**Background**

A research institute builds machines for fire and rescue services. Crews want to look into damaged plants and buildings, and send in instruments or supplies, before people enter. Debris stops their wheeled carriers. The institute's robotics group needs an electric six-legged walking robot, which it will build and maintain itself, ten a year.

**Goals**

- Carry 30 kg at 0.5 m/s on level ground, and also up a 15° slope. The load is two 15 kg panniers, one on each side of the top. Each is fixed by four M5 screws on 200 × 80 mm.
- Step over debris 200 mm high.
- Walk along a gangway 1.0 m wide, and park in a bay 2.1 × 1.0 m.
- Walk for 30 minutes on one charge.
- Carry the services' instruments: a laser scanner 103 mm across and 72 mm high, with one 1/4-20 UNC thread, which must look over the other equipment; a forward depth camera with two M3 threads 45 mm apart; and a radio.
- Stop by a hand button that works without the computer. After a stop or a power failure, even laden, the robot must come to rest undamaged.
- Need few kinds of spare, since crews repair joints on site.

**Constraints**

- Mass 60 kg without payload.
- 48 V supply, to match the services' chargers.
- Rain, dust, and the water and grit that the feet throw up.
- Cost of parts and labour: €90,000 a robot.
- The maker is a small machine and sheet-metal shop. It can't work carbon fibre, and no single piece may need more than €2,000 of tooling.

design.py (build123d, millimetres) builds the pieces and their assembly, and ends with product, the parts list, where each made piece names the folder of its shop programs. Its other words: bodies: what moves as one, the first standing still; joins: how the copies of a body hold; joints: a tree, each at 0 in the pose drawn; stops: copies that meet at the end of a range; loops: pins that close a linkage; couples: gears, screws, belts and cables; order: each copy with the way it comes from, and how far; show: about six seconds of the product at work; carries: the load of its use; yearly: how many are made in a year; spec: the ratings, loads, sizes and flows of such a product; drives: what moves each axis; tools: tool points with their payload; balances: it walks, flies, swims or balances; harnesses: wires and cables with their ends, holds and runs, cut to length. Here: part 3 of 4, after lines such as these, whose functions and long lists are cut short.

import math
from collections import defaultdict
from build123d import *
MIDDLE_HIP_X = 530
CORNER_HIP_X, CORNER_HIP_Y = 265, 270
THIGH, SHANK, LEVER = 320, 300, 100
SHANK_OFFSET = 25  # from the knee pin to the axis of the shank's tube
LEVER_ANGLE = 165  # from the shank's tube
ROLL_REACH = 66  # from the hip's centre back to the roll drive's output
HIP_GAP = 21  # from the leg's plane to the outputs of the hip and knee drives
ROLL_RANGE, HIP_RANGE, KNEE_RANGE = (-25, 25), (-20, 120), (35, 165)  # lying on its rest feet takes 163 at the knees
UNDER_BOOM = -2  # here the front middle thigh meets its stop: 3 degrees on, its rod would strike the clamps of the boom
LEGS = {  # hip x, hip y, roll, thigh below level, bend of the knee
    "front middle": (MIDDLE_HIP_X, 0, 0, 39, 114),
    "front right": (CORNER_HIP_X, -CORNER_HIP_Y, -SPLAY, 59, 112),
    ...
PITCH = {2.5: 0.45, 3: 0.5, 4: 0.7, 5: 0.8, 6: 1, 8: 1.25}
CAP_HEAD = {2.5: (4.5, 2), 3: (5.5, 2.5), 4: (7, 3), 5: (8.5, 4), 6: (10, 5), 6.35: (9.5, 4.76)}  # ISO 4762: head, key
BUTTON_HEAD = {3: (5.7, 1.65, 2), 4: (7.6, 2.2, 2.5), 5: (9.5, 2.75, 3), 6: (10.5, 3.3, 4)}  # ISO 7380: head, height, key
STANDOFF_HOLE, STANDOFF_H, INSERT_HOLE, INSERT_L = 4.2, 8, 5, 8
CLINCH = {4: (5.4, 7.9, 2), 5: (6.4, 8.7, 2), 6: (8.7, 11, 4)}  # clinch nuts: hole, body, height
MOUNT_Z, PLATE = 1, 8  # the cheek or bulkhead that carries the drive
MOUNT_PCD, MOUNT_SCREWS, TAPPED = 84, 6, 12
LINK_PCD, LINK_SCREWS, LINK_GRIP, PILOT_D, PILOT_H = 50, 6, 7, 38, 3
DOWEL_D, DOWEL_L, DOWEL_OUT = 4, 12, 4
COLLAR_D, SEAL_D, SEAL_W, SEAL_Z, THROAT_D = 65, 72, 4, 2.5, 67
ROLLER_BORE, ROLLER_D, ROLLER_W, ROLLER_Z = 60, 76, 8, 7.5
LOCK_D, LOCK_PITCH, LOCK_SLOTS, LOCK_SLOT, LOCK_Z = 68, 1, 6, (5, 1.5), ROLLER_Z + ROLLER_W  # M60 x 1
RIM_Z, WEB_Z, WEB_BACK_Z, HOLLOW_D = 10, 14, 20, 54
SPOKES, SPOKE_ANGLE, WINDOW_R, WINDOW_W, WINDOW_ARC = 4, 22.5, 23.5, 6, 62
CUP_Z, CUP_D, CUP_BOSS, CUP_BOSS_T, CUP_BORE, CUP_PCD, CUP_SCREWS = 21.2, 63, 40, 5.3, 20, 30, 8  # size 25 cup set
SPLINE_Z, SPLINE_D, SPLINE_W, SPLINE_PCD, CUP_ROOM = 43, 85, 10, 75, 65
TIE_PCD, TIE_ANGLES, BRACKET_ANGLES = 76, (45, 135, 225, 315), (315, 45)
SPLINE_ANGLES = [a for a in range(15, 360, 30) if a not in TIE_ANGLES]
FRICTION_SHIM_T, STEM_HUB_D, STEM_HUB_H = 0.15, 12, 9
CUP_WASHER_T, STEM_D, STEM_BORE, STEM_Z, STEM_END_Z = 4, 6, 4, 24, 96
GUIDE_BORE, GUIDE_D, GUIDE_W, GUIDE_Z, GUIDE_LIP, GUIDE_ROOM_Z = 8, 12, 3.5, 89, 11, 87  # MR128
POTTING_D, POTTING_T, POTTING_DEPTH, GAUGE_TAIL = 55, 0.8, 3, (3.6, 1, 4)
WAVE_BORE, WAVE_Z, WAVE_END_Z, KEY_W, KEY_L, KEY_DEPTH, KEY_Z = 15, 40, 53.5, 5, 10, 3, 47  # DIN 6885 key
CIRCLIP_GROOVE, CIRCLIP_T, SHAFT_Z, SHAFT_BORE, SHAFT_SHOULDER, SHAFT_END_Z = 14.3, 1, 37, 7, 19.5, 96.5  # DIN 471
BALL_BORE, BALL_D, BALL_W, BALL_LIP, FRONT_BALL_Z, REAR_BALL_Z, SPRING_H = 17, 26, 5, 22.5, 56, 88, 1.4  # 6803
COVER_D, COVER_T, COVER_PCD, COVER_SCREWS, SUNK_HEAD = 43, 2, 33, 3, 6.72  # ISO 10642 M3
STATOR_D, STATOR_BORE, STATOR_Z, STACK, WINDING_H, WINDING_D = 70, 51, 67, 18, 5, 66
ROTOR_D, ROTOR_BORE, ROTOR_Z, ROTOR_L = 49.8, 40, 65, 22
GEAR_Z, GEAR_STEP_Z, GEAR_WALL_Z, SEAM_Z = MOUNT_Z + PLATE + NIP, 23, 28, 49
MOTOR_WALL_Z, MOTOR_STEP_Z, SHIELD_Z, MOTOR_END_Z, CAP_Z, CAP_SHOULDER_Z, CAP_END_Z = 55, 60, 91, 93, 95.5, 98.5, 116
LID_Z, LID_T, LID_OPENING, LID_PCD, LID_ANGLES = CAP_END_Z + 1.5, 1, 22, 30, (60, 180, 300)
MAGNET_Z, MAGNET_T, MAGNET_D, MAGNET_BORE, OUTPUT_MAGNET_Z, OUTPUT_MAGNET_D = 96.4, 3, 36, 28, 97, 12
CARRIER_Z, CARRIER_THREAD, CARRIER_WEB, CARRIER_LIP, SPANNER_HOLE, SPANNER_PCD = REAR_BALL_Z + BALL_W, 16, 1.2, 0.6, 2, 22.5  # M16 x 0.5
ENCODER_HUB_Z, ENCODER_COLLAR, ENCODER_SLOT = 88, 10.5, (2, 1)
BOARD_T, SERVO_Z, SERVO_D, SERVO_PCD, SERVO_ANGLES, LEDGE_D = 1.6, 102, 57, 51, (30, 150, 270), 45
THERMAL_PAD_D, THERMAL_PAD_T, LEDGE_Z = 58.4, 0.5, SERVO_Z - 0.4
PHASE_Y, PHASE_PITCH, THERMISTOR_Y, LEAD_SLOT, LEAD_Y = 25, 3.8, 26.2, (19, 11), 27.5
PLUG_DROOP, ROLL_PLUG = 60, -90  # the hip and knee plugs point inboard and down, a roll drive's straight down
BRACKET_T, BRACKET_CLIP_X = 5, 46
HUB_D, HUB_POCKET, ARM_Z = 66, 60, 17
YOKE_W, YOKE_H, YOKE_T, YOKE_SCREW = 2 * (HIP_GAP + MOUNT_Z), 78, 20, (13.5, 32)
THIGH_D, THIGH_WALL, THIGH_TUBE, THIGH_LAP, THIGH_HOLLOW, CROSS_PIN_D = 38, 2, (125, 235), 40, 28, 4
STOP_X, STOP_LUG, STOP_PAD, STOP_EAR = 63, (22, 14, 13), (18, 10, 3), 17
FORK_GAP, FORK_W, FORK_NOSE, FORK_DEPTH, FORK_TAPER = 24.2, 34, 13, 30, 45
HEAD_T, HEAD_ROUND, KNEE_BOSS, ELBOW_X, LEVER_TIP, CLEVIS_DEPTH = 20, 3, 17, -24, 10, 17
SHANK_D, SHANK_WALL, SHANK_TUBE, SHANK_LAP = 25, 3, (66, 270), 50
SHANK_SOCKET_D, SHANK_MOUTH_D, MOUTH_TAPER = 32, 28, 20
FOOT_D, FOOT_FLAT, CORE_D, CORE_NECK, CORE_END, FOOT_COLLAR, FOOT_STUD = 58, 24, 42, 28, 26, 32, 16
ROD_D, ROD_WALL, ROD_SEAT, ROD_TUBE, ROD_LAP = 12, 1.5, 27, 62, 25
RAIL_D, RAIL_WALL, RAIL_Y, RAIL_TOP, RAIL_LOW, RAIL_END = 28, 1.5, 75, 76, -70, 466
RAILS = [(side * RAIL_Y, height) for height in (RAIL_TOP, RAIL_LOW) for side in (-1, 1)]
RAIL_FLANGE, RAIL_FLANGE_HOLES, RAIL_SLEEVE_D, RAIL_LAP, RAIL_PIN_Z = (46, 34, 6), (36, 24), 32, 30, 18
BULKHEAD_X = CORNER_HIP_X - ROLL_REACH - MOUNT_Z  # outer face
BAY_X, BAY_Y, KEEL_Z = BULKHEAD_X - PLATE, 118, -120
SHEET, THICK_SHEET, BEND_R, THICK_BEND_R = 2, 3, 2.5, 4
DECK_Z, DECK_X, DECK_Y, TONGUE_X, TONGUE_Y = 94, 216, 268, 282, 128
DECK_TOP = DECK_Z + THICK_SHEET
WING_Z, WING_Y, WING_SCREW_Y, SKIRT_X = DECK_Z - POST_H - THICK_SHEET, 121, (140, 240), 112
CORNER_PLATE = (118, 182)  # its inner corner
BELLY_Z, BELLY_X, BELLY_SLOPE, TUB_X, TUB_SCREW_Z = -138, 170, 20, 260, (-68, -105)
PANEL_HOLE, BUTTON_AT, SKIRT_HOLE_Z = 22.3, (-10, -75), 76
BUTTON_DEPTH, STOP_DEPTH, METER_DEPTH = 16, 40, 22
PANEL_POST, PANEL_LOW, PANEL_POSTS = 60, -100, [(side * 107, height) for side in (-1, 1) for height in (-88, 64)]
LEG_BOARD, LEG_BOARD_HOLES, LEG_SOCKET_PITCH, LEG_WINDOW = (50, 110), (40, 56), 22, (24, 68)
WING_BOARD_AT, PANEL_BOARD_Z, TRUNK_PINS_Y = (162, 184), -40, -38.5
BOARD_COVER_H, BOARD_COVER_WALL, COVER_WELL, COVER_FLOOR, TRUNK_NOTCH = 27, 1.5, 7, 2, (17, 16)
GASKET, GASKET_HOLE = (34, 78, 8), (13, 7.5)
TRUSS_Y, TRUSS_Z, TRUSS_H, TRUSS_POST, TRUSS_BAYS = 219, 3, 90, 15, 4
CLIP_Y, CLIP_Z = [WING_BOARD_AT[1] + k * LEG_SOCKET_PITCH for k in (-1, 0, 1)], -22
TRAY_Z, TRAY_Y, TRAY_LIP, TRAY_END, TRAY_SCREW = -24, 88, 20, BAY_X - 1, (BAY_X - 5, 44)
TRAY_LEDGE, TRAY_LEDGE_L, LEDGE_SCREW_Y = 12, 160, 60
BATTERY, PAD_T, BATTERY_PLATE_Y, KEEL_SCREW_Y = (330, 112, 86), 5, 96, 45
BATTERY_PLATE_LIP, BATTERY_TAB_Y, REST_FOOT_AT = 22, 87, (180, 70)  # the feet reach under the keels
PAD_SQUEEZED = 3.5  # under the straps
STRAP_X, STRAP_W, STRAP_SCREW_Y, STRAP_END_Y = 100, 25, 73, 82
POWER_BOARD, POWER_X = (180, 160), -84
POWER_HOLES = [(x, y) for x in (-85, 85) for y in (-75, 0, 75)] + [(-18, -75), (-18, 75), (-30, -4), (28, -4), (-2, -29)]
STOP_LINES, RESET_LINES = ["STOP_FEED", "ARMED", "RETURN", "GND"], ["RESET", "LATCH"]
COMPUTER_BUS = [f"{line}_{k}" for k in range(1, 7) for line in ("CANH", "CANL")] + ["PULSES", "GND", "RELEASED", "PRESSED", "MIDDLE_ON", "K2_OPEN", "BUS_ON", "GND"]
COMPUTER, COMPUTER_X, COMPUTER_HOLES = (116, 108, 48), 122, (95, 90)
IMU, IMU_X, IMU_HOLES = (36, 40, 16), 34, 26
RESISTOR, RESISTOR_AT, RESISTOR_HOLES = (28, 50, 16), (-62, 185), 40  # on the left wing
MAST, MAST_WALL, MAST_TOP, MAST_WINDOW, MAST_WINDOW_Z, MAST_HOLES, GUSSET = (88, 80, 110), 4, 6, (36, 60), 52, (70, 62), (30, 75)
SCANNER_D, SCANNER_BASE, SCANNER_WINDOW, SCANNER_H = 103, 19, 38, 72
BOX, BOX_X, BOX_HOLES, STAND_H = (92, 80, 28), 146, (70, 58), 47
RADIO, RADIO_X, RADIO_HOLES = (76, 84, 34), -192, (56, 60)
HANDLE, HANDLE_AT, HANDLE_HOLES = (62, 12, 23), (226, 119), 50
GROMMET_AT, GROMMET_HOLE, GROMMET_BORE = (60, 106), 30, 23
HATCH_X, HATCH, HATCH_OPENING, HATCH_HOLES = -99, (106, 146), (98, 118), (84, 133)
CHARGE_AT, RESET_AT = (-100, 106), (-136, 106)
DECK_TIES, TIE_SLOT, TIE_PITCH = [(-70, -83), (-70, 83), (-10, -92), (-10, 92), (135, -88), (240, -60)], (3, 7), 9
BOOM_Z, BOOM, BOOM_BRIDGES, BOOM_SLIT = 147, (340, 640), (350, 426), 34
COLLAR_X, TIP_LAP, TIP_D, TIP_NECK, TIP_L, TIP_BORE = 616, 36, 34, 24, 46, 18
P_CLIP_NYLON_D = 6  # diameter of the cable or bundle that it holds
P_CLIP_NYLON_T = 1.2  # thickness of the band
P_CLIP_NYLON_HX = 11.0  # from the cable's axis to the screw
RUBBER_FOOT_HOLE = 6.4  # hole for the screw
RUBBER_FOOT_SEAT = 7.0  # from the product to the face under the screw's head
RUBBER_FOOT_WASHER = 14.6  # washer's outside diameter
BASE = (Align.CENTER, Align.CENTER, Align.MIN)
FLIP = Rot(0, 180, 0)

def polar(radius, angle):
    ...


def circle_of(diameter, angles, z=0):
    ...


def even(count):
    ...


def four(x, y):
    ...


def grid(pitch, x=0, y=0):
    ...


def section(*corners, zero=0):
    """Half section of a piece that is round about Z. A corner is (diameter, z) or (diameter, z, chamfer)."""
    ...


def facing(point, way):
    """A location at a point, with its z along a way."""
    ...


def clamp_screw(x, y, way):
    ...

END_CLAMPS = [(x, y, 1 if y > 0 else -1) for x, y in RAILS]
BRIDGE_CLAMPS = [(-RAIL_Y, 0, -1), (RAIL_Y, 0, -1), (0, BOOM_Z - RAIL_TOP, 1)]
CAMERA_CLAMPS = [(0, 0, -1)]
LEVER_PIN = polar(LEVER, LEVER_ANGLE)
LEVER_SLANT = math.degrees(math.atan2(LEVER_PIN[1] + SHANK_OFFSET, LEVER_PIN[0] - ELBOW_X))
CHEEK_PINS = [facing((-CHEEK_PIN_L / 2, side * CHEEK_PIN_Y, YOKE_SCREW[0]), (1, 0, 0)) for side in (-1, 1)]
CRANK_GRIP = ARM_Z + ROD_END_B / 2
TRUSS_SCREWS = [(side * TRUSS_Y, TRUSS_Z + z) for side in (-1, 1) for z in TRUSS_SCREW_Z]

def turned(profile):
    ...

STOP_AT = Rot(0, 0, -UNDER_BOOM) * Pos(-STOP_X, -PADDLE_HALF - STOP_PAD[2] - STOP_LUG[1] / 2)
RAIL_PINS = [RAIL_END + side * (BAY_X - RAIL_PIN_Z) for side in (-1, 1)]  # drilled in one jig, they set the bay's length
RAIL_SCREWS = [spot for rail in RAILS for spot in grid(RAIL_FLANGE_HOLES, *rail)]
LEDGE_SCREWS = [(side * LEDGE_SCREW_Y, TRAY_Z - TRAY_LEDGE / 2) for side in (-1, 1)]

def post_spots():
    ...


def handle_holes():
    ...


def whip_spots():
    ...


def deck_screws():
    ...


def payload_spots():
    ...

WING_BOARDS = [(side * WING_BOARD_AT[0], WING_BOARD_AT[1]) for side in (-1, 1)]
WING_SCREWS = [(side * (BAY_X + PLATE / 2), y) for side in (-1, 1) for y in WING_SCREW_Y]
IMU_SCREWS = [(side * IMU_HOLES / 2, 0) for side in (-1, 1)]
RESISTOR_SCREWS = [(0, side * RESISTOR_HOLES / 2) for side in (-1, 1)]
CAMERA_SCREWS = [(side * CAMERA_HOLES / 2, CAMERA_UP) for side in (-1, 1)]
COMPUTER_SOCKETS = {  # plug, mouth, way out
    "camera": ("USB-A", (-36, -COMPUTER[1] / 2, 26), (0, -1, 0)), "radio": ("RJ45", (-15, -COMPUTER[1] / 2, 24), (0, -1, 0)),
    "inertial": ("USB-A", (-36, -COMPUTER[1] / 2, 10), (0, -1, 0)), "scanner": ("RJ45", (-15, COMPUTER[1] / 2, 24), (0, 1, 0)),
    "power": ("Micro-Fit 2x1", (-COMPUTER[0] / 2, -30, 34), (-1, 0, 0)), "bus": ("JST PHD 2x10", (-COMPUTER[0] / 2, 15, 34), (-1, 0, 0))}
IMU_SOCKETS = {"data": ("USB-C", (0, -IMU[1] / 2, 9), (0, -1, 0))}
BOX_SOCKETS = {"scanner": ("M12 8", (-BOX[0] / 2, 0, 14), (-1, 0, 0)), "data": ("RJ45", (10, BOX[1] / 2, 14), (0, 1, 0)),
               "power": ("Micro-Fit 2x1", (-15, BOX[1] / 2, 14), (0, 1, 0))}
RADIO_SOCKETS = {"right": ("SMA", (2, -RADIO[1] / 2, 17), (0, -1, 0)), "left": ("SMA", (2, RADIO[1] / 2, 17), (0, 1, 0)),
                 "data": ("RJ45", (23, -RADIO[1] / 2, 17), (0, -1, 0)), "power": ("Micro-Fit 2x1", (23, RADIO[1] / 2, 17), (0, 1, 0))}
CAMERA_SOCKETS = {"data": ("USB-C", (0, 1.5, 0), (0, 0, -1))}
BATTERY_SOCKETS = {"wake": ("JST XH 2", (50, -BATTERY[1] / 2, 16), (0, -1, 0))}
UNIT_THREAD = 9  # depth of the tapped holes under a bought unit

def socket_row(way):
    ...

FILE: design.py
def make_rubber_foot_washer():
    with BuildPart() as washer:
        with Locations((0, 0, 0.5 - RUBBER_FOOT_SEAT)):
            Cylinder(RUBBER_FOOT_WASHER / 2, 1)
            Cylinder(RUBBER_FOOT_HOLE / 2, 1, mode=Mode.SUBTRACT)
    return washer.part


def key_socket(flats, top, depth):
    hexagon = Face(Wire.make_polygon(circle_of(flats / math.cos(math.pi / 6), even(6), top)))
    extrude(hexagon, depth, dir=(0, 0, -1), mode=Mode.SUBTRACT)


def make_cap_screw(d, length):
    head, key = CAP_HEAD[d]
    with BuildPart() as screw:
        revolve(section((0, -length), (d, -length, d / 10), (d, 0), (head, 0), (head, d, d / 10), (0, d)), Axis.Z)
        key_socket(key, d, 0.55 * d)
    return screw.part


def make_button_screw(d, length):
    head, high, key = BUTTON_HEAD[d]
    with BuildPart() as screw:
        revolve(section((0, -length), (d, -length, d / 10), (d, 0), (head, 0), (head, high), (0, high)), Axis.Z)
        fillet(screw.edges().filter_by(GeomType.CIRCLE).sort_by(Axis.Z)[-1], 0.8 * high)
        key_socket(key, high, 0.6 * high)
    return screw.part


def make_sunk_screw(d, length):
    with BuildPart() as screw:
        revolve(section((0, -length), (d, -length, d / 10), (d, (d - SUNK_HEAD) / 2), (SUNK_HEAD, 0), (0, 0)), Axis.Z)
        key_socket(BUTTON_HEAD[d][2], 0, 0.4 * d)
    return screw.part


def make_nut(d, flats, high):
    with BuildPart() as nut:
        with BuildSketch():
            RegularPolygon(flats / 2, 6, major_radius=False)
            Circle(d / 2, mode=Mode.SUBTRACT)
        extrude(amount=high)
    return nut.part


def make_post(length, stud=0):
    """Hexagon standoff M4, tapped at both ends or with a stud at the lower."""
    with BuildPart() as post:
        with BuildSketch():
            RegularPolygon(3.5, 6, major_radius=False)
        extrude(amount=length)
        with Locations((0, 0, length)):
            Hole(2, 10)
        with Locations(FLIP):
            Cylinder(2, stud, align=BASE) if stud else Hole(2, 10)
    return post.part


def make_pin(d, length):
    return turned(section((0, 0), (d, 0, 0.4), (d, length, 0.4), (0, length)))


def make_clinch_nut(d):
    hole, body, high = CLINCH[d]
    return turned(section((d, -0.9), (hole, -0.9), (hole, 0), (body, 0), (body, high), (d, high)))


def make_insert():
    return turned(section((4, 0), (INSERT_HOLE, 0), (INSERT_HOLE, -INSERT_L), (4, -INSERT_L)))


# ================================================================ putting it together
PLACES, BODIES = defaultdict(list), defaultdict(list, frame=[])
JOINS, JOINTS, LOOPS, COUPLES, DRIVES, ORDER, HARNESSES = [], [], [], [], [], [], []
UP, DOWN = (0, 0, 1), (0, 0, -1)
RATIO, RATED, PEAK, SPEED = 50, 46, 120, 288  # 1.25 and 3.2 N m and 2400 rpm at the motor, through a reducer of 75 % efficiency


def point(place, *local):
    return [round(v, 4) for v in (place * Pos(*(local or (0, 0, 0)))).position]


def direction(place, *local):
    return [round(v, 6) for v in (place * Pos(*local)).position - place.position]


def lift(place, z):
    return place * Pos(0, 0, z)


def at(place, spots, z=0, turn=Location()):
    return [place * Pos(spot[0], spot[1], z) * turn for spot in spots]


def across(x):
    """A cross section of the robot at x: its own x runs across, y up, z inward."""
    return Plane((x, 0, 0), (0, -1, 0), (-1, 0, 0)).location


def foot_of(roll, thigh, knee):
    """The centre of a foot, seen from its hip."""
    return (Rot(roll - 90, 0, thigh) * Pos(THIGH, 0) * Rot(0, 0, knee) * Pos(SHANK, -SHANK_OFFSET)).position


HIPS = Pos(0, 0, FOOT_D / 2 - foot_of(*LEGS["rear right"][2:]).Z)
ENDS = {"front": HIPS, "rear": HIPS * Rot(0, 0, 180)}
SIDES = {"left": HIPS, "right": HIPS * Rot(0, 0, 180)}


class Group:
    """Pieces that are put together in order. Without a name it is the robot itself."""

    def __init__(self, name=None, body="frame"):
        self.name, self.body, self.steps = name, body, [] if name else ORDER
        self.board = self.cap = self.case = None

    def copy(self, piece, place, body=None):
        PLACES[piece].append(place)
        name = f"{piece}-{len(PLACES[piece])}"
        BODIES[body or self.body].append(name)
        return name

    def step(self, names, place, way, travel):
        self.steps.append({"put": names, "from": direction(place, *way), "travel": travel} if self.steps else {"put": names})

    def by_way_of(self, *moves):
        """The last step's way has corners: straight moves from its place outward."""
        self.steps[-1] = {"put": self.steps[-1]["put"], "path": [list(move) for move in moves]}

    def pour(self, piece, place, body, into):
        name = self.put(piece, place, body=body, glue=into)
        self.steps[-1] = {"put": [name], "in_place": "poured"}

    def put(self, piece, places, way=UP, travel=40, body=None, **joins):
        """Copies that come from one way, given in their own frame. A join is named by its kind: press=other copy."""
        many = places if isinstance(places, list) else [places]
        names = [self.copy(piece, place, body) for place in many]
        self.step(names, many[0], way, travel)
        JOINS.extend([name, other, kind] for name in names for kind, other in joins.items())
        return names if many is places else names[0]

    def unit(self, parts, place, way=UP, travel=40):
        """The parts of one bought unit, each with its body."""
        names = [self.copy(piece, place, body) for piece, body in parts.items()]
        self.step(names, place, way, travel)
        return names

    def fit(self, group, place, way=UP, travel=60):
        ORDER.append({"group": group.name, "steps": group.steps})
        self.step([f"@{group.name}"], place, way, travel)


def hinge(name, on, moves, place, axis=UP, limits=None, posed=0):
    JOINTS.append({"name": name, "type": "hinge", "on": on, "moves": moves, "at": point(place), "axis": direction(place, *axis)})
    if limits:
        JOINTS[-1]["range"] = [limit - posed for limit in limits]

def build_drive(name, case, out, fixed, moving, output_joint):
    """One of the 18 drives: its housing stands at case on the fixed body, its output at out on the moving one."""
    rotor = f"{name} rotor"
    drive = Group(f"{name} drive", fixed)
    flange = drive.put("Torque flange", out, body=moving)
    gauge = drive.put("Torque gauge", lift(out, WEB_BACK_Z), body=moving, glue=flange)
    drive.pour("Gauge potting", lift(out, WEB_BACK_Z), moving, flange)
    drive.put("Dowel", out * Pos(0, LINK_PCD / 2, -DOWEL_OUT), DOWN, body=moving, press=flange)
    outer, inner = drive.unit({"Roller bearing outer ring": fixed, "Roller bearing inner ring": moving}, lift(out, ROLLER_Z))
    drive.put("Lock ring", lift(out, LOCK_Z), body=moving)
    gearbox = drive.put("Gear housing", lift(case, GEAR_Z), press=outer)
    drive.put("Dowel", case * Pos(0, MOUNT_PCD / 2, GEAR_Z - DOWEL_OUT), DOWN, press=gearbox)
    drive.put("Friction shim", lift(out, CUP_Z - FRICTION_SHIM_T), body=moving)
    cup = drive.put("Flexspline", lift(out, CUP_Z), body=moving)
    washer = drive.put("Cup washer", lift(out, CUP_Z + CUP_BOSS_T), body=moving)
    drive.put("Cap screw M4x16", at(out, circle_of(CUP_PCD, even(CUP_SCREWS)), CUP_Z + CUP_BOSS_T + CUP_WASHER_T), travel=50, body=moving)
    drive.put("Encoder tube", lift(out, STEM_Z), body=moving, glue=washer)
    drive.put("Circular spline", lift(case, SPLINE_Z), travel=70)
    drive.put("Cap screw M4x16", at(case, circle_of(SPLINE_PCD, SPLINE_ANGLES), SPLINE_Z + SPLINE_W), travel=70)
    JOINS.append([inner, flange, "press"])

    spindle = Group(f"{name} spindle", rotor)
    shaft = spindle.put("Rotor shaft", lift(case, SHAFT_Z))
    magnets = spindle.put("Motor rotor", lift(case, ROTOR_Z), glue=shaft)
    bearing = {"Rotor bearing outer ring": fixed, "Rotor bearing inner ring": rotor}
    rear = spindle.unit(bearing, lift(case, REAR_BALL_Z))
    guide = spindle.unit({"Encoder bearing outer ring": rotor, "Encoder bearing inner ring": moving}, lift(case, GUIDE_Z))

    motor = Group(f"{name} motor", fixed)
    housing = motor.put("Motor housing", lift(case, SEAM_Z))
    front = motor.unit(bearing, lift(case, FRONT_BALL_Z))
    motor.put("Bearing cover", lift(case, FRONT_BALL_Z + BALL_W))
    motor.put("Sunk screw M3x8", at(case, circle_of(COVER_PCD, even(COVER_SCREWS)), FRONT_BALL_Z + BALL_W + COVER_T), travel=50)
    stator, windings = motor.unit({"Motor stator": fixed, "Motor windings": fixed}, lift(case, STATOR_Z))
    JOINS.extend([[stator, housing, "glue"], [front[1], shaft, "press"], [rear[1], shaft, "press"], [guide[0], shaft, "press"]])
    motor.fit(spindle, case, travel=70)
    motor.put("Rotor spacer", lift(case, WAVE_END_Z), DOWN, body=rotor)
    motor.put("Key", case * Pos(WAVE_BORE / 2 - KEY_DEPTH, 0, KEY_Z), (1, 0, 0), 12, rotor, press=shaft)
    wave = motor.put("Wave generator", lift(case, WAVE_Z), DOWN, body=rotor)
    motor.put("Circlip", lift(case, WAVE_Z - CIRCLIP_T), DOWN, body=rotor, snap=shaft)

    drive.fit(motor, case, travel=80)
    end = Group(f"{name} end shield", fixed)
    shield = end.put("End shield", lift(case, MOTOR_END_Z))
    end.put("Wave washer", lift(case, REAR_BALL_Z + BALL_W), DOWN, press=shield)
    drive.fit(end, case)
    for holder, seat, magnet, height, body in (("Magnet carrier", CARRIER_Z, "Rotor encoder magnet", MAGNET_Z, rotor),
                                               ("Encoder hub", ENCODER_HUB_Z, "Output encoder magnet", OUTPUT_MAGNET_Z, moving)):
        ring = Group(f"{name} {holder.lower()}", body)
        ring.put(magnet, lift(case, height), DOWN if body == rotor else UP, glue=ring.put(holder, lift(case, seat)))
        drive.fit(ring, case)
    drive.put("Thermal pad", lift(case, LEDGE_Z))
    drive.board = drive.put("Servo board", lift(case, SERVO_Z))
    last = drive.put("Cap screw M2.5x8", at(case, circle_of(SERVO_PCD, SERVO_ANGLES), SERVO_Z + BOARD_T))[-1]
    drive.cap, drive.case = drive.put("Drive cap", lift(case, CAP_Z)), case
    drive.put("Cap screw M3x60", at(case, circle_of(TIE_PCD, TIE_ANGLES[1:3]), CAP_SHOULDER_Z), travel=90)
    drive.put("Cable bracket", lift(case, CAP_SHOULDER_Z))
    drive.put("Cap screw M3x65", at(case, circle_of(TIE_PCD, BRACKET_ANGLES), CAP_SHOULDER_Z + BRACKET_T), travel=90)
    drive.put("Cap lid", lift(case, LID_Z))
    drive.put("Button screw M3x6", at(case, circle_of(LID_PCD, LID_ANGLES), LID_Z + LID_T))

    hinge(rotor, fixed, rotor, case)
    COUPLES.append({"follows": rotor, "drive": output_joint, "ratio": -RATIO, "between": [wave, cup], "unit": True})
    DRIVES.append({"joint": name, "by": [stator, magnets], "rated": RATED, "peak": PEAK, "speed": SPEED, "brake": False})
    wire_drive(name, case, out, drive.board, windings, gauge, last)
    return drive


def build_hip_half(name, face, droop, out, cradle, link, output_joint, stop=False):
    """A hip or knee drive on its cheek."""
    half = build_drive(name, face * Rot(0, 0, droop), out, cradle, link, output_joint)
    cheek = Group(f"{name} cheek", cradle)
    plate = cheek.put("Stop cheek" if stop else "Hip cheek", lift(face, MOUNT_Z))
    if stop:
        seat = STOP_AT * Pos(0, STOP_LUG[1] / 2, STOP_PAD[1] / 2 - STOP_LUG[2]) * Rot(-90, 0, 0)
        cheek.put("Stop pad", lift(face, MOUNT_Z) * seat, travel=10, glue=plate)
    cheek.put("Lip seal", lift(face, SEAL_Z), press=plate)
    half.fit(cheek, face, DOWN)
    half.put("Cap screw M4x16", at(face, circle_of(MOUNT_PCD, even(MOUNT_SCREWS)), MOUNT_Z, FLIP))
    return half


def link_screws(out):
    return at(out, circle_of(LINK_PCD, even(LINK_SCREWS)), -LINK_GRIP, FLIP)


def build_thigh(body, place):
    thigh, along = Group(body, body), Rot(0, 90, 0)
    root = thigh.put("Thigh root", place)
    tube = thigh.put("Thigh tube", place * Pos(THIGH_TUBE[0], 0) * along, travel=60, glue=root)
    fork = thigh.put("Knee fork", place * Pos(THIGH, 0), (1, 0, 0), 60, glue=tube)
    for x, fitting in ((THIGH_TUBE[0] + THIGH_LAP / 2, root), (THIGH_TUBE[1] - THIGH_LAP / 2, fork)):
        thigh.put("Cross pin", place * Pos(x, 0, -THIGH_D / 2), travel=50, press=fitting)
    return thigh


def build_shank(body, place, thigh):
    shank, axis = Group(body, body), place * Pos(0, -SHANK_OFFSET) * Rot(0, 90, 0)
    head = shank.put("Shank head", place)
    tube = shank.put("Shank tube", lift(axis, SHANK_TUBE[0]), travel=70, glue=head)
    shank.put("Sleeve pin", place * Pos(SHANK_TUBE[0] + SHANK_LAP / 2, -SHANK_OFFSET, -SHANK_SOCKET_D / 2), travel=50, press=head)
    shank.put("Knee skid", place, (*polar(1, LEVER_SLANT / 2 - 180), 0), 20, glue=head)
    shank.put("Foot plug", lift(axis, SHANK_TUBE[1]), glue=tube)
    foot = Group(f"{body} foot", body)
    core = foot.put("Foot core", lift(axis, SHANK))
    foot.put("Foot ball", lift(axis, SHANK), travel=60, overmould=core)
    shank.fit(foot, axis)
    for side in (place, place * FLIP):
        shank.put("Knee bush", lift(side, HEAD_T / 2), press=head)
        shank.put("Knee sleeve", side, body=thigh)
    return shank


def build_rod(body, place, crank, shank):
    rod, along = Group(body, body), Rot(0, 90, 0)
    tube = rod.put("Rod tube", lift(place * along, ROD_TUBE))
    for end, pin in ((place, crank), (place * Pos(THIGH, 0) * Rot(0, 0, 180), shank)):
        rod.put("Rod insert", lift(end * along, ROD_SEAT), DOWN, glue=tube)
        eye = Group(f"{pin} rod end", body)
        eye.unit({"Rod end body": body, "Rod end ball": pin}, end * across(0))
        eye.put("Jam nut", lift(end * along, ROD_SEAT - 4))
        rod.fit(eye, end, (-1, 0, 0))
    return rod


def build_leg(leg):
    x, y, roll, swing, bend = LEGS[leg]
    cradle, thigh, crank, rod, shank = (f"{leg} {link}" for link in ("cradle", "thigh", "crank", "rod", "shank"))
    hip = hip_of(leg)
    rolled = hip * Rot(roll, 0, 0)
    plane = rolled * Rot(-90, 0, 0)  # x outward, y down, z along the hip's axis
    thigh_at, crank_at = plane * Rot(0, 0, swing), plane * Rot(0, 0, swing + bend + LEVER_ANGLE)
    shank_at = thigh_at * Pos(THIGH, 0) * Rot(0, 0, bend)
    rod_at = crank_at * Pos(LEVER, 0) * Rot(0, 0, -bend - LEVER_ANGLE)

    case, out = hip * across(-ROLL_REACH) * Rot(0, 0, ROLL_PLUG), rolled * across(-ROLL_REACH)
    roller = build_drive(f"{leg} roll", case, out, "frame", cradle, f"{leg} roll")
    ROBOT.fit(roller, case, travel=20)
    ROBOT.put("Cap screw M4x16", at(case, circle_of(MOUNT_PCD, even(MOUNT_SCREWS)), MOUNT_Z, FLIP))
    yoke = Group(f"{leg} yoke", cradle)
    block = yoke.put("Hip yoke", out * FLIP)
    yoke.put("Cheek pin", [out * FLIP * seat for seat in CHEEK_PINS], travel=70, press=block)
    ROBOT.fit(yoke, out * FLIP)
    ROBOT.put("Cap screw M5x16", link_screws(out), body=cradle)

    hip_face, hip_out = lift(plane, -HIP_GAP) * FLIP, lift(thigh_at, -HIP_GAP) * FLIP
    swinger = build_hip_half(f"{leg} hip", hip_face, PLUG_DROOP, hip_out, cradle, thigh, f"{leg} hip", stop=leg == "front middle")
    swinger.fit(build_thigh(thigh, thigh_at), plane)
    swinger.put("Cap screw M5x16", link_screws(hip_out), body=thigh)

    knee_face, knee_out = lift(plane, HIP_GAP) * Rot(0, 0, 180), lift(crank_at, HIP_GAP)
    bender = build_hip_half(f"{leg} knee", knee_face, -PLUG_DROOP, knee_out, cradle, crank, crank)
    bender.put("Crank", crank_at, DOWN, body=crank)
    bender.put("Cap screw M5x16", link_screws(knee_out), body=crank)
    DRIVES[-1]["with"] = f"{leg} hip"

    for half, face in ((swinger, hip_face), (bender, knee_face)):
        ROBOT.fit(half, face)
        ROBOT.by_way_of(direction(face, 0, 0, PLATE + 1), direction(plane, 130, 0, 0) if y else direction(plane, 0, -160, 0))
        spots = [(ROLL_REACH - YOKE_SCREW[0], side * YOKE_SCREW[1]) for side in (-1, 1)]
        ROBOT.put("Cap screw M6x20", at(face, spots, GEAR_Z), body=cradle)

    ROBOT.fit(build_shank(shank, shank_at, thigh), thigh_at, (1, 0, 0))
    ROBOT.put("Knee pin", lift(shank_at, FORK_W / 2), body=thigh)
    ROBOT.put("Knee washer", lift(shank_at * FLIP, FORK_W / 2), body=thigh)
    ROBOT.put("Button screw M6x12", lift(shank_at * FLIP, FORK_W / 2 + 1.6), body=thigh)
    lever = shank_at * Pos(*LEVER_PIN)
    ROBOT.fit(build_rod(rod, rod_at, crank, shank), shank_at, (*polar(1, LEVER_SLANT), 0))
    for pin, head, grip, body in (("Crank pin", crank_at * Pos(LEVER, 0, ARM_Z), CRANK_GRIP, crank), ("Lever pin", lift(lever, HEAD_T / 2), HEAD_T, shank)):
        ROBOT.put(pin, head, body=body)
        ROBOT.put("Lever washer", lift(head * FLIP, grip), body=body)
        ROBOT.put("Button screw M4x8", lift(head * FLIP, grip + 1), body=body)

    hinge(f"{leg} roll", "frame", cradle, hip, (1, 0, 0), ROLL_RANGE, roll)
    hinge(f"{leg} hip", cradle, thigh, plane, UP, (UNDER_BOOM, HIP_RANGE[1]) if leg == "front middle" else HIP_RANGE, swing)
    hinge(f"{leg} knee", thigh, shank, shank_at, UP, KNEE_RANGE, bend)
    # Crank and rod don't turn all round: they follow hip and knee through the loop, and the controller keeps the sum of these
    # two angles above 85 degrees, so that the crank stays clear of yoke and deck
    hinge(crank, cradle, crank, plane)
    hinge(rod, crank, rod, rod_at)
    LOOPS.append({"between": [rod, shank], "at": point(lever), "axis": direction(lever, *UP)})
    return roller, swinger, bender


def hip_of(leg):
    x, y = LEGS[leg][:2]
    return HIPS * Pos(x, y) * Rot(0, 0, 0 if x > 0 else 180)


def mount_board(group, piece, sheet, far_face, holes, gasket_on=0, cover=False):
    """A board on clinch standoffs, whose heads lie flush with the sheet's far face. A gasket lies on a sheet of the thickness given."""
    group.put("Clinch standoff", at(far_face, holes), DOWN, press=sheet)
    if gasket_on:
        group.put("Socket gasket", lift(far_face, (gasket_on + STANDOFF_H - GASKET[2]) / 2), glue=sheet)
    board, top = group.put(piece, lift(far_face, STANDOFF_H)), lift(far_face, STANDOFF_H + BOARD_T)
    if cover:
        group.put("Board cover", top)
    group.put("Button screw M3x8" if cover else "Button screw M3x6", at(top, holes, COVER_FLOOR if cover else 0))
    return board


def clamped(group, piece, place, clamps, tubes, way, travel):
    """A plate that slides onto tubes and is drawn shut on them."""
    plate = group.put(piece, place, way, travel)
    JOINS.extend([plate, tube, "clamp"] for tube in tubes)
    for clamp in clamps:
        group.put("Cap screw M4x16", place * clamp_screw(*clamp))
    return plate


def collar(group, place, tube):
    halves = [place * Rot(0, 0, turn) for turn in (0, 180)]
    for half in halves:
        group.put("Collar half", half, (1, 0, 0), clamp=tube)
    for half in halves:
        group.put("Cap screw M4x16", half * clamp_screw(0, 0, 1))


def build_rail(number, place):
    rail = Group(f"rail {number}")
    tube = rail.put("Rail", place)
    for pin in (lift(place, RAIL_PINS[0]), lift(place, RAIL_PINS[1]) * FLIP):
        flange = rail.put("Rail flange", lift(pin, -RAIL_PIN_Z), DOWN, 320, glue=tube)  # the glue is injected through the pin's hole
        rail.put("Sleeve pin", pin * facing((-RAIL_SLEEVE_D / 2, 0, 0), (1, 0, 0)), travel=50, press=flange)
    ROBOT.fit(rail, place, travel=300)
    return tube


def build_frame():
    """Rails, bulkheads, end panels and boom bridges."""
    walls = {end: place * across(BULKHEAD_X) for end, place in ENDS.items()}
    bulkheads = {"front": ROBOT.put("Hip bulkhead", walls["front"])}
    rails = [build_rail(number, place) for number, place in enumerate(at(HIPS * across(RAIL_END), RAILS), 1)]
    bulkheads["rear"] = ROBOT.put("Hip bulkhead", walls["rear"], DOWN, 300)
    for end, place in ENDS.items():
        ROBOT.put("Cap screw M4x14", at(walls[end], RAIL_SCREWS, 0, FLIP))
        ROBOT.put("Tray ledge", walls[end] * Pos(0, TRAY_Z - TRAY_LEDGE / 2, PLATE))
        ROBOT.put("Cap screw M4x16", at(walls[end], LEDGE_SCREWS, 0, FLIP))
        ROBOT.put("Lip seal", at(walls[end], [(-CORNER_HIP_Y, 0), (CORNER_HIP_Y, 0)], SEAL_Z - MOUNT_Z), press=bulkheads[end])
        ROBOT.put("Panel post", at(walls[end], PANEL_POSTS, 0, FLIP))
        panel, face = Group(f"{end} panel"), place * across(BULKHEAD_X + PANEL_POST + SHEET)
        sheet, seat = panel.put("End panel", face), face * Pos(0, PANEL_BOARD_Z) * Rot(0, 0, 180)
        LEG_BOARDS[f"{end} middle"] = mount_board(panel, "Leg board", sheet, seat, grid(LEG_BOARD_HOLES), SHEET)
        ROBOT.fit(panel, face, DOWN, 240)
        ROBOT.put("Button screw M4x8", at(face, PANEL_POSTS, 0, FLIP))
        for x in BOOM_BRIDGES if end == "front" else ():
            clamped(ROBOT, "Boom bridge", lift(place, RAIL_TOP) * across(x + PLATE), BRIDGE_CLAMPS[:2], rails[:2], DOWN, 130)
        nose = place * across(MIDDLE_HIP_X - ROLL_REACH - MOUNT_Z)
        plate = clamped(ROBOT, "End bulkhead", nose, END_CLAMPS, rails, DOWN, 40)
        ROBOT.put("Lip seal", lift(nose, SEAL_Z - MOUNT_Z), press=plate)
    for rail, place in zip(rails, at(ENDS["rear"] * across(BOOM_BRIDGES[1] + PLATE), RAILS[1::-1])):
        collar(ROBOT, place, rail)  # on the upper rails
    for rail, place in zip(rails, PLACES["Rail"]):
        for mouth in (place, lift(place, 2 * RAIL_END) * FLIP):
            ROBOT.put("Tube plug", mouth, DOWN, press=rail)


def screw_down(group, piece, under, thickness, screw, holes):
    """A bought unit on a sheet, screwed from below."""
    group.put(piece, lift(under, thickness))
    group.put(screw, at(under, holes, 0, FLIP))


def build_tray():
    tray, floor = Group("tray"), lift(HIPS, TRAY_Z)
    sheet = tray.put("Equipment tray", lift(floor, SHEET) * Rot(180, 0, 0))
    mount_board(tray, "Power board", sheet, floor * Pos(POWER_X, 0), POWER_HOLES)
    screw_down(tray, "Computer", floor * Pos(COMPUTER_X, 0), SHEET, "Button screw M4x8", grid(COMPUTER_HOLES))
    screw_down(tray, "Inertial unit", floor * Pos(IMU_X, 0), SHEET, "Button screw M3x8", IMU_SCREWS)
    ROBOT.fit(tray, floor)
    ROBOT.by_way_of((0, 0, 1), (0, 420, 0))
    ROBOT.put("Button screw M4x10", at(floor, four(*TRAY_SCREW), SHEET), travel=130)


def build_trusses():
    for place in SIDES.values():
        ROBOT.put("Side truss", place * Pos(0, TRUSS_Y + PLATE / 2, TRUSS_Z) * Rot(90, 0, 0), (0, 1, 0), 110)
    for place in ENDS.values():
        ROBOT.put("Cap screw M4x16", at(place * across(BULKHEAD_X), TRUSS_SCREWS, 0, FLIP))


def panel_part(group, parts, face, thickness):
    group.unit(dict.fromkeys(parts), face, travel=60)
    group.put("Panel nut", lift(face * FLIP, thickness))


def build_wings():
    for side, place in SIDES.items():
        wing, floor = Group(f"{side} wing"), lift(place, WING_Z)
        sheet = wing.put("Wing", floor)
        panel_part(wing, ["Battery meter"] if side == "right" else ["Stop button body", "Stop button head"], skirt_of(side), THICK_SHEET)
        for seat in at(floor, WING_BOARDS):
            end = "front" if seat.position.X > 0 else "rear"
            LEG_BOARDS[f"{end} {side}"] = mount_board(wing, "Leg board", sheet, seat, grid(LEG_BOARD_HOLES), THICK_SHEET, cover=True)
        if side == "left":
            screw_down(wing, "Braking resistor", floor * Pos(*RESISTOR_AT), THICK_SHEET, "Button screw M3x8", RESISTOR_SCREWS)
        posts = [spot for spot in post_spots() if spot[1] > 0]
        wing.put("Deck post", at(floor, posts, THICK_SHEET))
        wing.put("Button screw M4x10", at(floor, posts, 0, FLIP))
        ROBOT.fit(wing, floor)
        ROBOT.put("Button screw M4x10", at(floor, WING_SCREWS, THICK_SHEET), travel=60)


def skirt_of(side):
    return SIDES[side] * Plane((0, DECK_Y, SKIRT_HOLE_Z), (-1, 0, 0), (0, 1, 0)).location


def build_deck():
    deck, under, top = Group("deck"), lift(HIPS, DECK_Z), lift(HIPS, DECK_TOP)
    sheet = deck.put("Deck", under)
    deck.put("Clinch nut", at(under, grid(HATCH_HOLES, HATCH_X), 0, FLIP), press=sheet)
    deck.put("Payload nut", at(under, payload_spots(), 0, FLIP), press=sheet)
    deck.put("Hatch", top * Pos(HATCH_X, 0))
    deck.put("Button screw M4x8", at(top, grid(HATCH_HOLES, HATCH_X), SHEET))
    panel_part(deck, ["Charge socket"], top * Pos(*CHARGE_AT), THICK_SHEET)
    panel_part(deck, ["Reset button"], top * Pos(*RESET_AT), THICK_SHEET)
    deck.put("Grommet", at(top, [(GROMMET_AT[0], side * GROMMET_AT[1]) for side in (-1, 1)]), snap=sheet)
    mast = Group("mast")
    tower = mast.put("Mast", top)
    mast.put("Threaded insert", at(top, grid(MAST_HOLES), 0, FLIP), press=tower)  # knurled, and melted in
    mast.unit(dict.fromkeys(["Scanner base", "Scanner window", "Scanner top"]), lift(top, MAST[2]))
    mast.put("Scanner screw", lift(top, MAST[2] - MAST_TOP) * FLIP, travel=130)
    deck.fit(mast, top)
    deck.put("Button screw M4x10", at(under, grid(MAST_HOLES), 0, FLIP))
    deck.put("Box stand", top * Pos(BOX_X, 0))
    deck.put("Scanner interface box", top * Pos(BOX_X, 0, STAND_H))
    deck.put("Cap screw M4x55", at(under, grid(BOX_HOLES, BOX_X), 0, FLIP), travel=70)
    deck.put("Radio", top * Pos(RADIO_X, 0))
    deck.put("Button screw M4x10", at(under, grid(RADIO_HOLES, RADIO_X), 0, FLIP))
    deck.put("Stub antenna", lift(top, RADIO[2] / 2) * across(RADIO_X - RADIO[0] / 2))
    for spot in whip_spots():
        deck.unit(dict.fromkeys(["Antenna base", "Antenna whip"]), top * Pos(*spot))
        deck.put("Button screw M4x10", under * Pos(*spot) * FLIP)
    deck.put("Lifting bar", at(top, four(*HANDLE_AT), 0, Rot(90, 0, 0)), (0, 1, 0))
    deck.put("Button screw M4x10", at(under, handle_holes(), 0, FLIP))
    ROBOT.fit(deck, top)
    ROBOT.put("Button screw M4x10", at(top, deck_screws()))
    for x, y in four(*CORNER_PLATE):
        turned_over = x * y < 0
        place = top * Pos(x, y, SHEET * turned_over) * Rot(180 * (y < 0), 180 * (x < 0), 0)
        ROBOT.put("Corner plate", place, DOWN if turned_over else UP)
    ROBOT.put("Cap screw M4x12", at(top, post_spots(), SHEET))


def build_boom():
    boom, axis = Group("boom"), HIPS * Plane((0, 0, BOOM_Z), (0, 1, 0), (1, 0, 0)).location
    tube = boom.put("Boom tube", lift(axis, BOOM[0]) * Rot(0, 0, 90))
    tip = boom.put("Boom tip", lift(axis, BOOM[1]), travel=50, clamp=tube)
    collar(boom, lift(axis, COLLAR_X), tube)
    back = lift(axis, BOOM[1] + TIP_L - PLATE)
    clamped(boom, "Camera clamp", back, CAMERA_CLAMPS, [tip], UP, 40)
    ROBOT.fit(boom, axis, travel=140)
    for number, place in enumerate(PLACES["Boom bridge"], 1):
        JOINS.append([f"Boom bridge-{number}", tube, "clamp"])
        screw = ROBOT.put("Cap screw M4x16", place * clamp_screw(*BRIDGE_CLAMPS[2]))
    ROBOT.unit(dict.fromkeys(["Depth camera", "Camera glass"]), lift(back, PLATE))
    ROBOT.put("Cap screw M3x12", at(back, CAMERA_SCREWS, 0, FLIP), travel=20)
    wire_deck(screw)


def build_belly():
    pack, floor = Group("battery pack"), lift(HIPS, KEEL_Z)
    plate = pack.put("Battery plate", lift(floor, -THICK_SHEET))
    pack.put("Clinch nut", at(floor, four(STRAP_X, STRAP_SCREW_Y), -THICK_SHEET, FLIP), press=plate)
    pack.put("Rest foot nut", at(floor, four(*REST_FOOT_AT)), press=plate)
    for seat in at(floor, four(*REST_FOOT_AT), -THICK_SHEET):
        pack.unit(dict.fromkeys(["Rest foot", "Rest foot washer"]), seat, DOWN)
        pack.put("Button screw M6x16", lift(seat, -RUBBER_FOOT_SEAT) * FLIP)
    pack.put("Battery pad", floor, glue=plate)
    pack.put("Battery", lift(floor, PAD_SQUEEZED))
    pack.put("Battery strap", at(floor, [(-STRAP_X, 0), (STRAP_X, 0)]), travel=100)
    pack.put("Button screw M4x8", at(floor, four(STRAP_X, STRAP_SCREW_Y), SHEET), travel=100)
    ROBOT.fit(pack, floor, DOWN, 110)
    ROBOT.put("Button screw M4x10", at(floor, four(BAY_X + PLATE / 2, KEEL_SCREW_Y), -THICK_SHEET, FLIP))
    tub = Group("tub")
    tub.put("Belly tub", lift(HIPS, BELLY_Z))
    panel_part(tub, ["Power button"], HIPS * Plane((BUTTON_AT[0], -BAY_Y - SHEET, BUTTON_AT[1]), (1, 0, 0), (0, -1, 0)).location, SHEET)
    ROBOT.fit(tub, floor, DOWN, 240)
    for side in (-1, 1):
        spots = [(end * (BAY_X + PLATE / 2), side * (BAY_Y + SHEET), z) for end in (-1, 1) for z in TUB_SCREW_Z]
        ROBOT.put("Button screw M4x10", [HIPS * facing(spot, (0, side, 0)) for spot in spots])


# ================================================================ wiring but for the loops at the hips and on the deck
ALONG, ACROSS = (1, 0, 0), (0, 1, 0)


def pads(board, reference, **more):
    return {"board": board, "ref": reference, **more}


def power(reference):
    return pads("Power board-1", reference, keyed="label and length")


def socket(piece, sockets, key):
    (plug, mouth, way), place = sockets[key], PLACES[piece][0]
    return {"on": f"{piece}-1", "by": plug, "at": point(place, *mouth), "out": direction(place, *way), "row": direction(place, *socket_row(way))}


def lead(copy, mouth, way, pitch=3):
    """The wires that a bought unit comes with; mouth and way are in its own frame."""
    piece, number = copy.rsplit("-", 1)
    place = PLACES[piece][int(number) - 1]
    return {"on": copy, "by": "lead", "at": point(place, *mouth), "out": direction(place, *way), "row": direction(place, *socket_row(way)), "pitch": pitch}


def tie(copy, spot, along=ALONG):
    return {"tie": copy, "at": spot, "along": along}


def rail_tie(x, y, height, angle, radius=3.5):
    """A tie that holds a bundle of that radius on a rail; the angle counts from the rail's top toward +y."""
    up, left = polar(RAIL_D / 2 + radius, angle)
    return tie(f"Rail-{RAILS.index((-y, height)) + 1}", (x, y + left, height + up))


def clip_at(seat, place, body="frame"):
    """Screws a cable clip to a seat. Gives its hold, in the frame of place, and its screw."""
    axis = lift(place.inverse() * seat, P_CLIP_NYLON_T + P_CLIP_NYLON_D / 2)
    hold = {"by": ROBOT.put("Cable clip", seat, travel=12, body=body), "at": point(axis), "along": direction(axis, 0, 1, 0)}
    return hold, ROBOT.put("Button screw M4x8", seat * Pos(P_CLIP_NYLON_HX, 0, 2 * P_CLIP_NYLON_T + 0.2), travel=12, body=body)


def harness(name, after, start, end, route, place=HIPS, cover=None, wires=(), cables=()):
    """One run. Its route lists free lengths, points and holds in the frame of place; a wire is (net, pin, pin, kind, amps)."""
    holds, via = {}, []
    for item in route:
        if isinstance(item, dict):
            via.append(f"hold {len(holds) + 1}")
            holds[via[-1]] = item | {"at": point(place, *item["at"]), "along": direction(place, *item["along"])}
        else:
            via.append(point(place, *item) if isinstance(item, tuple) else item)
    HARNESSES.append({"name": name, "after": after, "ends": {"a": start, "b": end}, "holds": holds,
                      "runs": [{"via": ["a", *via, "b"]} | ({"cover": cover} if cover else {})],
                      "wires": [[net, f"a.{a}", f"b.{b}", kind, amps] for net, a, b, kind, amps in wires],
                      "cables": [cable | {"from": "a", "to": "b"} for cable in cables]})


def supply(net, size, amps, pins=(1, 2)):
    return [(name, pin, pin, f"{size} {colour}", amps) for name, pin, colour in zip((net, "GND"), pins, ("red", "black"))]


def trunk(branch):
    """Doubled 48 V wires and the CAN pair, which end on the nets of their branch."""
    plus, high, low = (f"{net}>{start}_{branch}" for start, net in (("LEG", "+48V"), ("CANH", "CANH"), ("CANL", "CANL")))
    return {"cover": "braid", "wires": supply(plus, "1 mm2 silicone", 5, (1, 4)) + supply(plus, "1 mm2 silicone", 5, (2, 5)),
            "cables": [{"kind": "2x0.14 twisted pair robot cable", "d": 2.4, "cores": [[high, "3", "3", "yellow", 0.05], [low, "6", "6", "green", 0.05]]}]}


# A drive's cable is ready-made, and a clip on the drive grips it just behind the plug, so the loop's flexing and a snag don't reach the socket.
# Pin to pin: 1 and 2 carry +48 V, 4 and 5 GND (0.75 mm2 each, so that a pair bears the leg's 15 A fuse), 3 and 6 the twisted CAN pair.
DRIVE_CABLE = {"kind": "black moulded robot cable, 48 V power and CAN", "d": 6, "amps": 5}  # of a grade that flexes on 30 mm radius
MOTOR_LEADS = {"GND": ("AWG30 PTFE white", 0.001), "U": ("AWG18 PTFE brown", 7), "V": ("AWG18 PTFE black", 7), "W": ("AWG18 PTFE grey", 7),
               "WINDING": ("AWG30 PTFE white", 0.001)}  # the outer two come from the thermistor in the windings


def wire_drive(name, case, out, board, windings, gauge, after):
    harness(f"{name} phases", after, lead(windings, (0, LEAD_Y, STACK + WINDING_H), UP, PHASE_PITCH), pads(board, "J2"), [11.6],
            wires=[(net, 6 - k, k, *wire) for k, (net, wire) in enumerate(MOTOR_LEADS.items(), 1)])
    bridge = zip(("+3V3", "GAUGE_P", "GAUGE_N", "GND"), ("red", "green", "white", "black"))
    under_web = [tuple(point(case.inverse() * out, 0, r, WEB_Z - down)) for r, down in ((WINDOW_R - 1, 1), (PILOT_D / 2 - 1, 2.5), (5, 6))]
    route = [142, *under_web, (0, 0, WEB_Z + 2), (0, 0, SERVO_Z), (-3, 0, SERVO_Z + 5)]
    harness(f"{name} gauge", after, lead(gauge, (0, WINDOW_R, -GAUGE_TAIL[2]), DOWN, 0.8), pads(board, "J3", fitted_in_place=True), route, case, "sleeve",
            [(net, k, k, f"AWG32 PTFE {colour}", 0.004) for k, (net, colour) in enumerate(bridge, 1)])


def wire_to_drive(leg, k, drive, route, place=HIPS):
    """The cable is plugged in; then its boot is pushed home, and the clip closed behind it."""
    before = ORDER[-1]["put"][-1]
    ROBOT.put("Plug boot", lift(drive.case, SERVO_Z), ALONG, 12, drive.body, glue=drive.cap)
    clip, screw = clip_at(drive.case * Pos(BRACKET_CLIP_X, 0, CAP_SHOULDER_Z + BRACKET_T) * Rot(0, 0, 90), place, drive.body)
    harness(drive.name, before, pads(LEG_BOARDS[leg], f"J{k + 2}", keyed="one bus: any socket serves"), pads(drive.board, "J1"),
            [*route, clip | {"after": screw}, 10.3], place, cables=[DRIVE_CABLE])


def wire_corner_leg(leg):
    """Each cable drops from the wing to a clip on the bulkhead, and hangs in a loop to the clip on its drive."""
    place, (roller, *pair) = ENDS[leg.split()[0]], LEG_DRIVES[leg]
    side = 1 if LEGS[leg][0] * LEGS[leg][1] > 0 else -1
    inner, outer = pair[::side]
    loops = ((roller, 205, [(172, 180, -78), (112, 248, -84)]), (inner, 200, [(186, 188, -90), (210, 160, -114)]),
             (outer, 290, [(182, 232, -72), (180, 310, -88), (212, 382, -78)]))
    for k, (y, (drive, length, points)) in enumerate(zip(CLIP_Y, loops)):
        clip, _ = clip_at(place * across(BAY_X) * Pos(-side * y, CLIP_Z) * Rot(0, 0, 90 - side * 90), place)
        wire_to_drive(leg, k, drive, [75, clip, length, *[(u, side * v, w) for u, v, w in points]], place)


def wire_middle_leg(leg):
    """The hip and knee cables are tied to the lower rails. Their loops stay slack when a sink without power turns the roll past its range."""
    end, (roller, *pair) = int(math.copysign(1, LEGS[leg][0])), LEG_DRIVES[leg]
    loop = ((420, 100, -92), (460, 116, -122), (494, 130, -94))
    routes = [[152, (end * 302, side * 45, rise), rail_tie(end * 360, side * RAIL_Y, RAIL_LOW, side * 60), 245, *[(end * u, side * v, w) for u, v, w in loop]]
              for side, rise in ((-end, -28), (end, -42))] + [[118, (end * 330, 0, -78)]]
    for k, (drive, route) in enumerate(zip((*pair, roller), routes)):
        wire_to_drive(leg, k, drive, route)

def wire_bay():
    def on_wing(side, radius):
        return {"by": "tape", "on": "Wing-1" if side > 0 else "Wing-2", "at": (0, side * (WING_Y + 24), WING_Z + THICK_SHEET + radius), "along": ACROSS}

    trunks = {"front middle": [160, (215, 0, 44), (175, -15, 45), rail_tie(128, -RAIL_Y, RAIL_TOP, 110), 86,
                               rail_tie(45, -RAIL_Y, RAIL_TOP, 110), 150, (-22, -10, 50)],
              "rear middle": [170, (-205, 0, 46), (-150, 6, 58)]}
    for name, side in (("right", -1), ("left", 1)):
        trunks[f"front {name}"] = [85, (150, side * 88, 55), rail_tie(110, side * RAIL_Y, RAIL_TOP, 180), 92,
                                   rail_tie(20, side * RAIL_Y, RAIL_TOP, 180), 120 - side * 5, (-32, 8 + side * 38, 46)]
        trunks[f"rear {name}"] = [148 - side * 8, (-156, side * 75, 53), (-134, 8 + side * 34, 52)]
    for k, leg in enumerate(LEGS, 1):
        wire_corner_leg(leg) if LEGS[leg][1] else wire_middle_leg(leg)
        harness(f"{leg} trunk", WIRED, pads(LEG_BOARDS[leg], "J1"), power(f"J{k + 1}"), trunks[leg], **trunk(k))
    harness("computer supply", WIRED, power("J11"), socket("Computer", COMPUTER_SOCKETS, "power"), [85, (2, -30, 22), (30, -30, 18)],
            cover="twisted", wires=supply("+12V", "AWG20", 2.1))
    harness("computer bus", WIRED, power("J8"), socket("Computer", COMPUTER_SOCKETS, "bus"), [88, (8, 21, 16)], cover="twisted",
            wires=[(net, k, k, f"AWG26 {'yellow' if k % 2 else 'green'}", 0.05) for k, net in enumerate(COMPUTER_BUS, 1)])
    harness("inertial unit", WIRED, socket("Inertial unit", IMU_SOCKETS, "data"), socket("Computer", COMPUTER_SOCKETS, "inertial"),
            [125, (38, -88, -14), (64, -108, -14)], cables=[USB])
    harness("braking resistor", WIRED, lead("Braking resistor-1", (0, -RESISTOR[1] / 2, 8), (0, -1, 0)), power("J14"),
            [96, (-64, 112, 62), rail_tie(-92, RAIL_Y, RAIL_TOP, 140, 2.5), 110, (-112, 80, 48), (-76, 70, 28)], cover="twisted",
            wires=[(net, k, k, "AWG18 silicone white", 2) for k, net in enumerate(("CHOPPER", "BRAKE"), 1)])
    harness("stop button", WIRED, lead("Stop button body-1", (0, 0, -STOP_DEPTH), DOWN), power("J9"),
            [90, on_wing(1, 2.3), 80, rail_tie(-28, RAIL_Y, RAIL_TOP, 140, 2.5), 85, (-50, 72, 30)], cover="sleeve",
            wires=[(net, k, k, "AWG22 orange", 0.35) for k, net in enumerate(STOP_LINES, 1)])
    harness("meter", WIRED, lead("Battery meter-1", (0, 0, -METER_DEPTH), DOWN), power("J10"),
            [110, on_wing(-1, 1.6), 85, rail_tie(-35, -RAIL_Y, RAIL_TOP, -140, 1.5), 105, (-52, -68, 45), (-26, -50, 20)],
            cover="twisted", wires=supply("LOGIC", "AWG24", 0.02))


def wire_deck(after):
    def on_deck(k, offset):
        return tie("Deck-1", (DECK_TIES[k][0], DECK_TIES[k][1], DECK_TOP + offset))

    def grommet(side, x, y=0):
        return [(GROMMET_AT[0] + x, side * (GROMMET_AT[1] + y), z) for z in (DECK_TOP + 8, DECK_Z - 30)]

    harness("camera", after, socket("Depth camera", CAMERA_SOCKETS, "data"), socket("Computer", COMPUTER_SOCKETS, "camera"),
            [480, (BOOM[0], 0, BOOM_Z - 6), (295, -38, 112), on_deck(5, 2.2), 112, on_deck(4, 2.2), 215, (85, -102, 122), *grommet(-1, 5), (80, -100, 18)], cables=[USB])
    harness("radio data", after, socket("Radio", RADIO_SOCKETS, "data"), socket("Computer", COMPUTER_SOCKETS, "radio"),
            [115, (-150, -84, 108), on_deck(0, 2.2), 62, on_deck(2, 2.2), 230, (35, -104, 122), *grommet(-1, -5, 3), (98, -104, 20)], cables=[ETHERNET])
    harness("radio supply", after, socket("Radio", RADIO_SOCKETS, "power"), power("J13"),
            [125, (-150, 82, 108), on_deck(1, 2.2), 62, on_deck(3, 2.2), 245, (38, 104, 114), *grommet(1, -6), (15, 104, 36), (-22, 80, 26)],
            cover="sleeve", wires=supply("+12V", "AWG20", 0.5))
    harness("scanner supply", after, socket("Scanner interface box", BOX_SOCKETS, "power"), power("J12"),
            [275, (110, 80, 150), *grommet(1, 0, -6), (30, 88, 30), (-4, 73, 22)], cover="sleeve", wires=supply("+12V", "AWG20", 0.7))
    harness("scanner data", after, socket("Scanner interface box", BOX_SOCKETS, "data"), socket("Computer", COMPUTER_SOCKETS, "scanner"),
            [280, (125, 102, 152), (80, 110, 135), *grommet(1, 5, 4), (98, 104, 20)], cables=[ETHERNET])
    harness("charge socket", WIRED, power("J15"), lead("Charge socket-1", (0, 0, -BUTTON_DEPTH), DOWN),
            [160, (-122, 80, 34), (-96, 98, 14), (-80, 106, 30), (-98, 106, 56)], cover="twisted", wires=supply("CHARGE", "AWG18 silicone", 5, (2, 1)))
    harness("reset button", WIRED, power("J16"), lead("Reset button-1", (0, 0, -BUTTON_DEPTH), DOWN),
            [155, (-144, 80, 26), (-158, 98, 12), (-162, 106, 32), (-138, 106, 56)], cover="twisted",
            wires=[(net, k, k, "AWG24 silicone blue", 0.04) for k, net in enumerate(RESET_LINES, 1)])
    window = DECK_TOP + MAST_WINDOW_Z
    harness("scanner", after, lead("Scanner base-1", (-SCANNER_D / 2, 0, SCANNER_BASE / 2), (-1, 0, 0)), socket("Scanner interface box", BOX_SOCKETS, "scanner"),
            [220, (-SCANNER_D / 2 - 34, 0, window + 36), (-MAST[0] / 2, 0, window + 4)], cables=[{"kind": "black Cat5e sensor cable", "d": 5, "amps": 0.7}])
    for k, (name, side) in enumerate((("right", -1), ("left", 1)), 1):
        harness(f"{name} antenna", after, lead(f"Antenna base-{k}", (14, 0, 4), ALONG), socket("Radio", RADIO_SOCKETS, name),
                [75, (-205, side * 86, 108)], cables=[{"kind": "coax", "d": 2.8}])


def wire_battery():
    after, flank = "@battery pack", BATTERY[1] / 2
    harness("battery", after, lead("Battery-1", (-STRAP_X - STRAP_W, -flank, 67), (0, -1, 0), 8), power("J1"),
            [230, (-125, -92, -50), (-120, -107, -22), (-102, -102, 28), (-84, -72, 50)], wires=supply("BATTERY", "8 mm2 silicone", 31, (2, 1)))
    # The button's lead lets the tub be lowered clear and set aside before it is unplugged.
    harness("power button", after, socket("Battery", BATTERY_SOCKETS, "wake"), lead("Power button-1", (0, 0, -BUTTON_DEPTH), DOWN),
            [60, rail_tie(85, -RAIL_Y, RAIL_LOW, -150, 1.8), 330, (150, -100, -92), (150, -106, -120), (30, -104, -120), (-8, -90, -94)],
            cover="twisted", wires=supply("WAKE", "AWG24 silicone", 0.01))


USB, ETHERNET, WIRED = {"kind": "black USB cable", "d": 4, "amps": 0.5}, {"kind": "black Cat6 slim patch cable", "d": 3.8}, "@right wing"


ROBOT, LEG_BOARDS = Group(), {}
build_frame()
build_tray()
build_trusses()
LEG_DRIVES = {leg: build_leg(leg) for leg in LEGS}
build_wings()
wire_bay()
build_deck()
build_boom()
build_belly()
wire_battery()


def foot_to(leg, forward, left, raised):
    """Joint values that set a foot so far from its neutral place on the floor, which is plumb under its hip."""
    way, (roll, swing, bend) = math.copysign(1, LEGS[leg][0]), LEGS[leg][2:]
    x, y, drop = way * forward, way * left, HIPS.position.Z - FOOT_D / 2 - raised
    down, shank = math.hypot(y, drop), math.hypot(SHANK, SHANK_OFFSET)
    knee = math.acos((x * x + down * down - THIGH ** 2 - shank ** 2) / (2 * THIGH * shank))
    thigh = math.atan2(down, x) - math.atan2(shank * math.sin(knee), THIGH + shank * math.cos(knee))
    angles = (math.atan2(y, drop), thigh, knee + math.atan2(SHANK_OFFSET, SHANK))
    return {f"{leg} {axis}": round(math.degrees(a) - posed, 1) for axis, a, posed in zip(("roll", "hip", "knee"), angles, (roll, swing, bend))}


def stride(forward, left, high=110):
    """One cycle: each tripod in turn swings ahead while the other pushes."""
    first = ("front right", "front left", "rear middle")
    for ahead, lifted in ((0, 1), (1, 0), (0, -1), (-1, 0)):
        move = {}
        for leg in LEGS:
            way = 1 if leg in first else -1
            move |= foot_to(leg, way * ahead * forward, way * ahead * left, high if way * lifted > 0 else 0.5)
        yield {"move": move, "seconds": 0.75}


# ================================================================ list of pieces
def made(material, finish, *names):
    return {name: {"folder": name.lower().replace(" ", "_"), "material": material, "finish": finish} for name in names}


def bought(what, material, finish, grams, **more):
    return {"bought": what, "material": material, "finish": finish, "grams": grams, **more}


def thread(male, d, start, end, pitch=None):
    return {"male": male, "d": d, "pitch": pitch or PITCH[d], "from": list(start), "to": list(end)}


def floor_threads(d, holes, pitch=None):
    return [thread(False, d, (x, y, 0), (x, y, UNIT_THREAD), pitch) for x, y in holes]


BRIGHT, BLACK = "aluminium", "#26231f anodised"
REDUCER = "strain wave reducer, cup component set 25, 50 to 1, high-torque series, 51 N m, bore 15"
MOTOR = "frameless torque motor 70 x 18, bore 40, 48 V, 1.25 N m, with a 10k thermistor in its windings"
ROLLER, GUIDE = "crossed roller bearing 60 x 76 x 8, 8.7 kN", "ball bearing MR128 ZZ, 8 x 12 x 3.5"
ROD_END, WHIP = "rod end M8, male, right-hand, bore 8, 10 kN", "quarter-wave antenna 900 MHz, 110 high, screw base, with lead"
SCANNER, DEPTH_CAMERA = "laser scanner, 16 beams, 103 x 72, 12 V 8 W", "stereo depth camera, USB 5 V 2 W"
STOP = "emergency stop button 22 mm, 38 mm head, twist release, 2 NC, positive opening, 3 A"
REST_FOOT = "rubber foot 38 x 25, screw hole M6, 36 kg"
BARREL = [thread(True, 22, (0, 0, 0), (0, 0, -14), 1)]
CAP_SCREWS = ((2.5, 8), (3, 12), (3, 60), (3, 65), (4, 12), (4, 14), (4, 16), (4, 55), (5, 16), (6, 20))
BUTTON_SCREWS = ((3, 6), (3, 8), (4, 8), (4, 10), (6, 12), (6, 16))
STUD_Z = SHANK - CORE_END - SHANK_TUBE[1]

PIECES = {
    **made("aluminium 6061-T6", BRIGHT, "Gear housing", "Motor housing", "End shield", "Drive cap", "Encoder tube", "Foot core",
           "Lifting bar", "Boom bridge", "Collar half", "Boom tip", "Camera clamp", "Bearing cover", "Cable bracket", "Tray ledge", "Cap lid"),
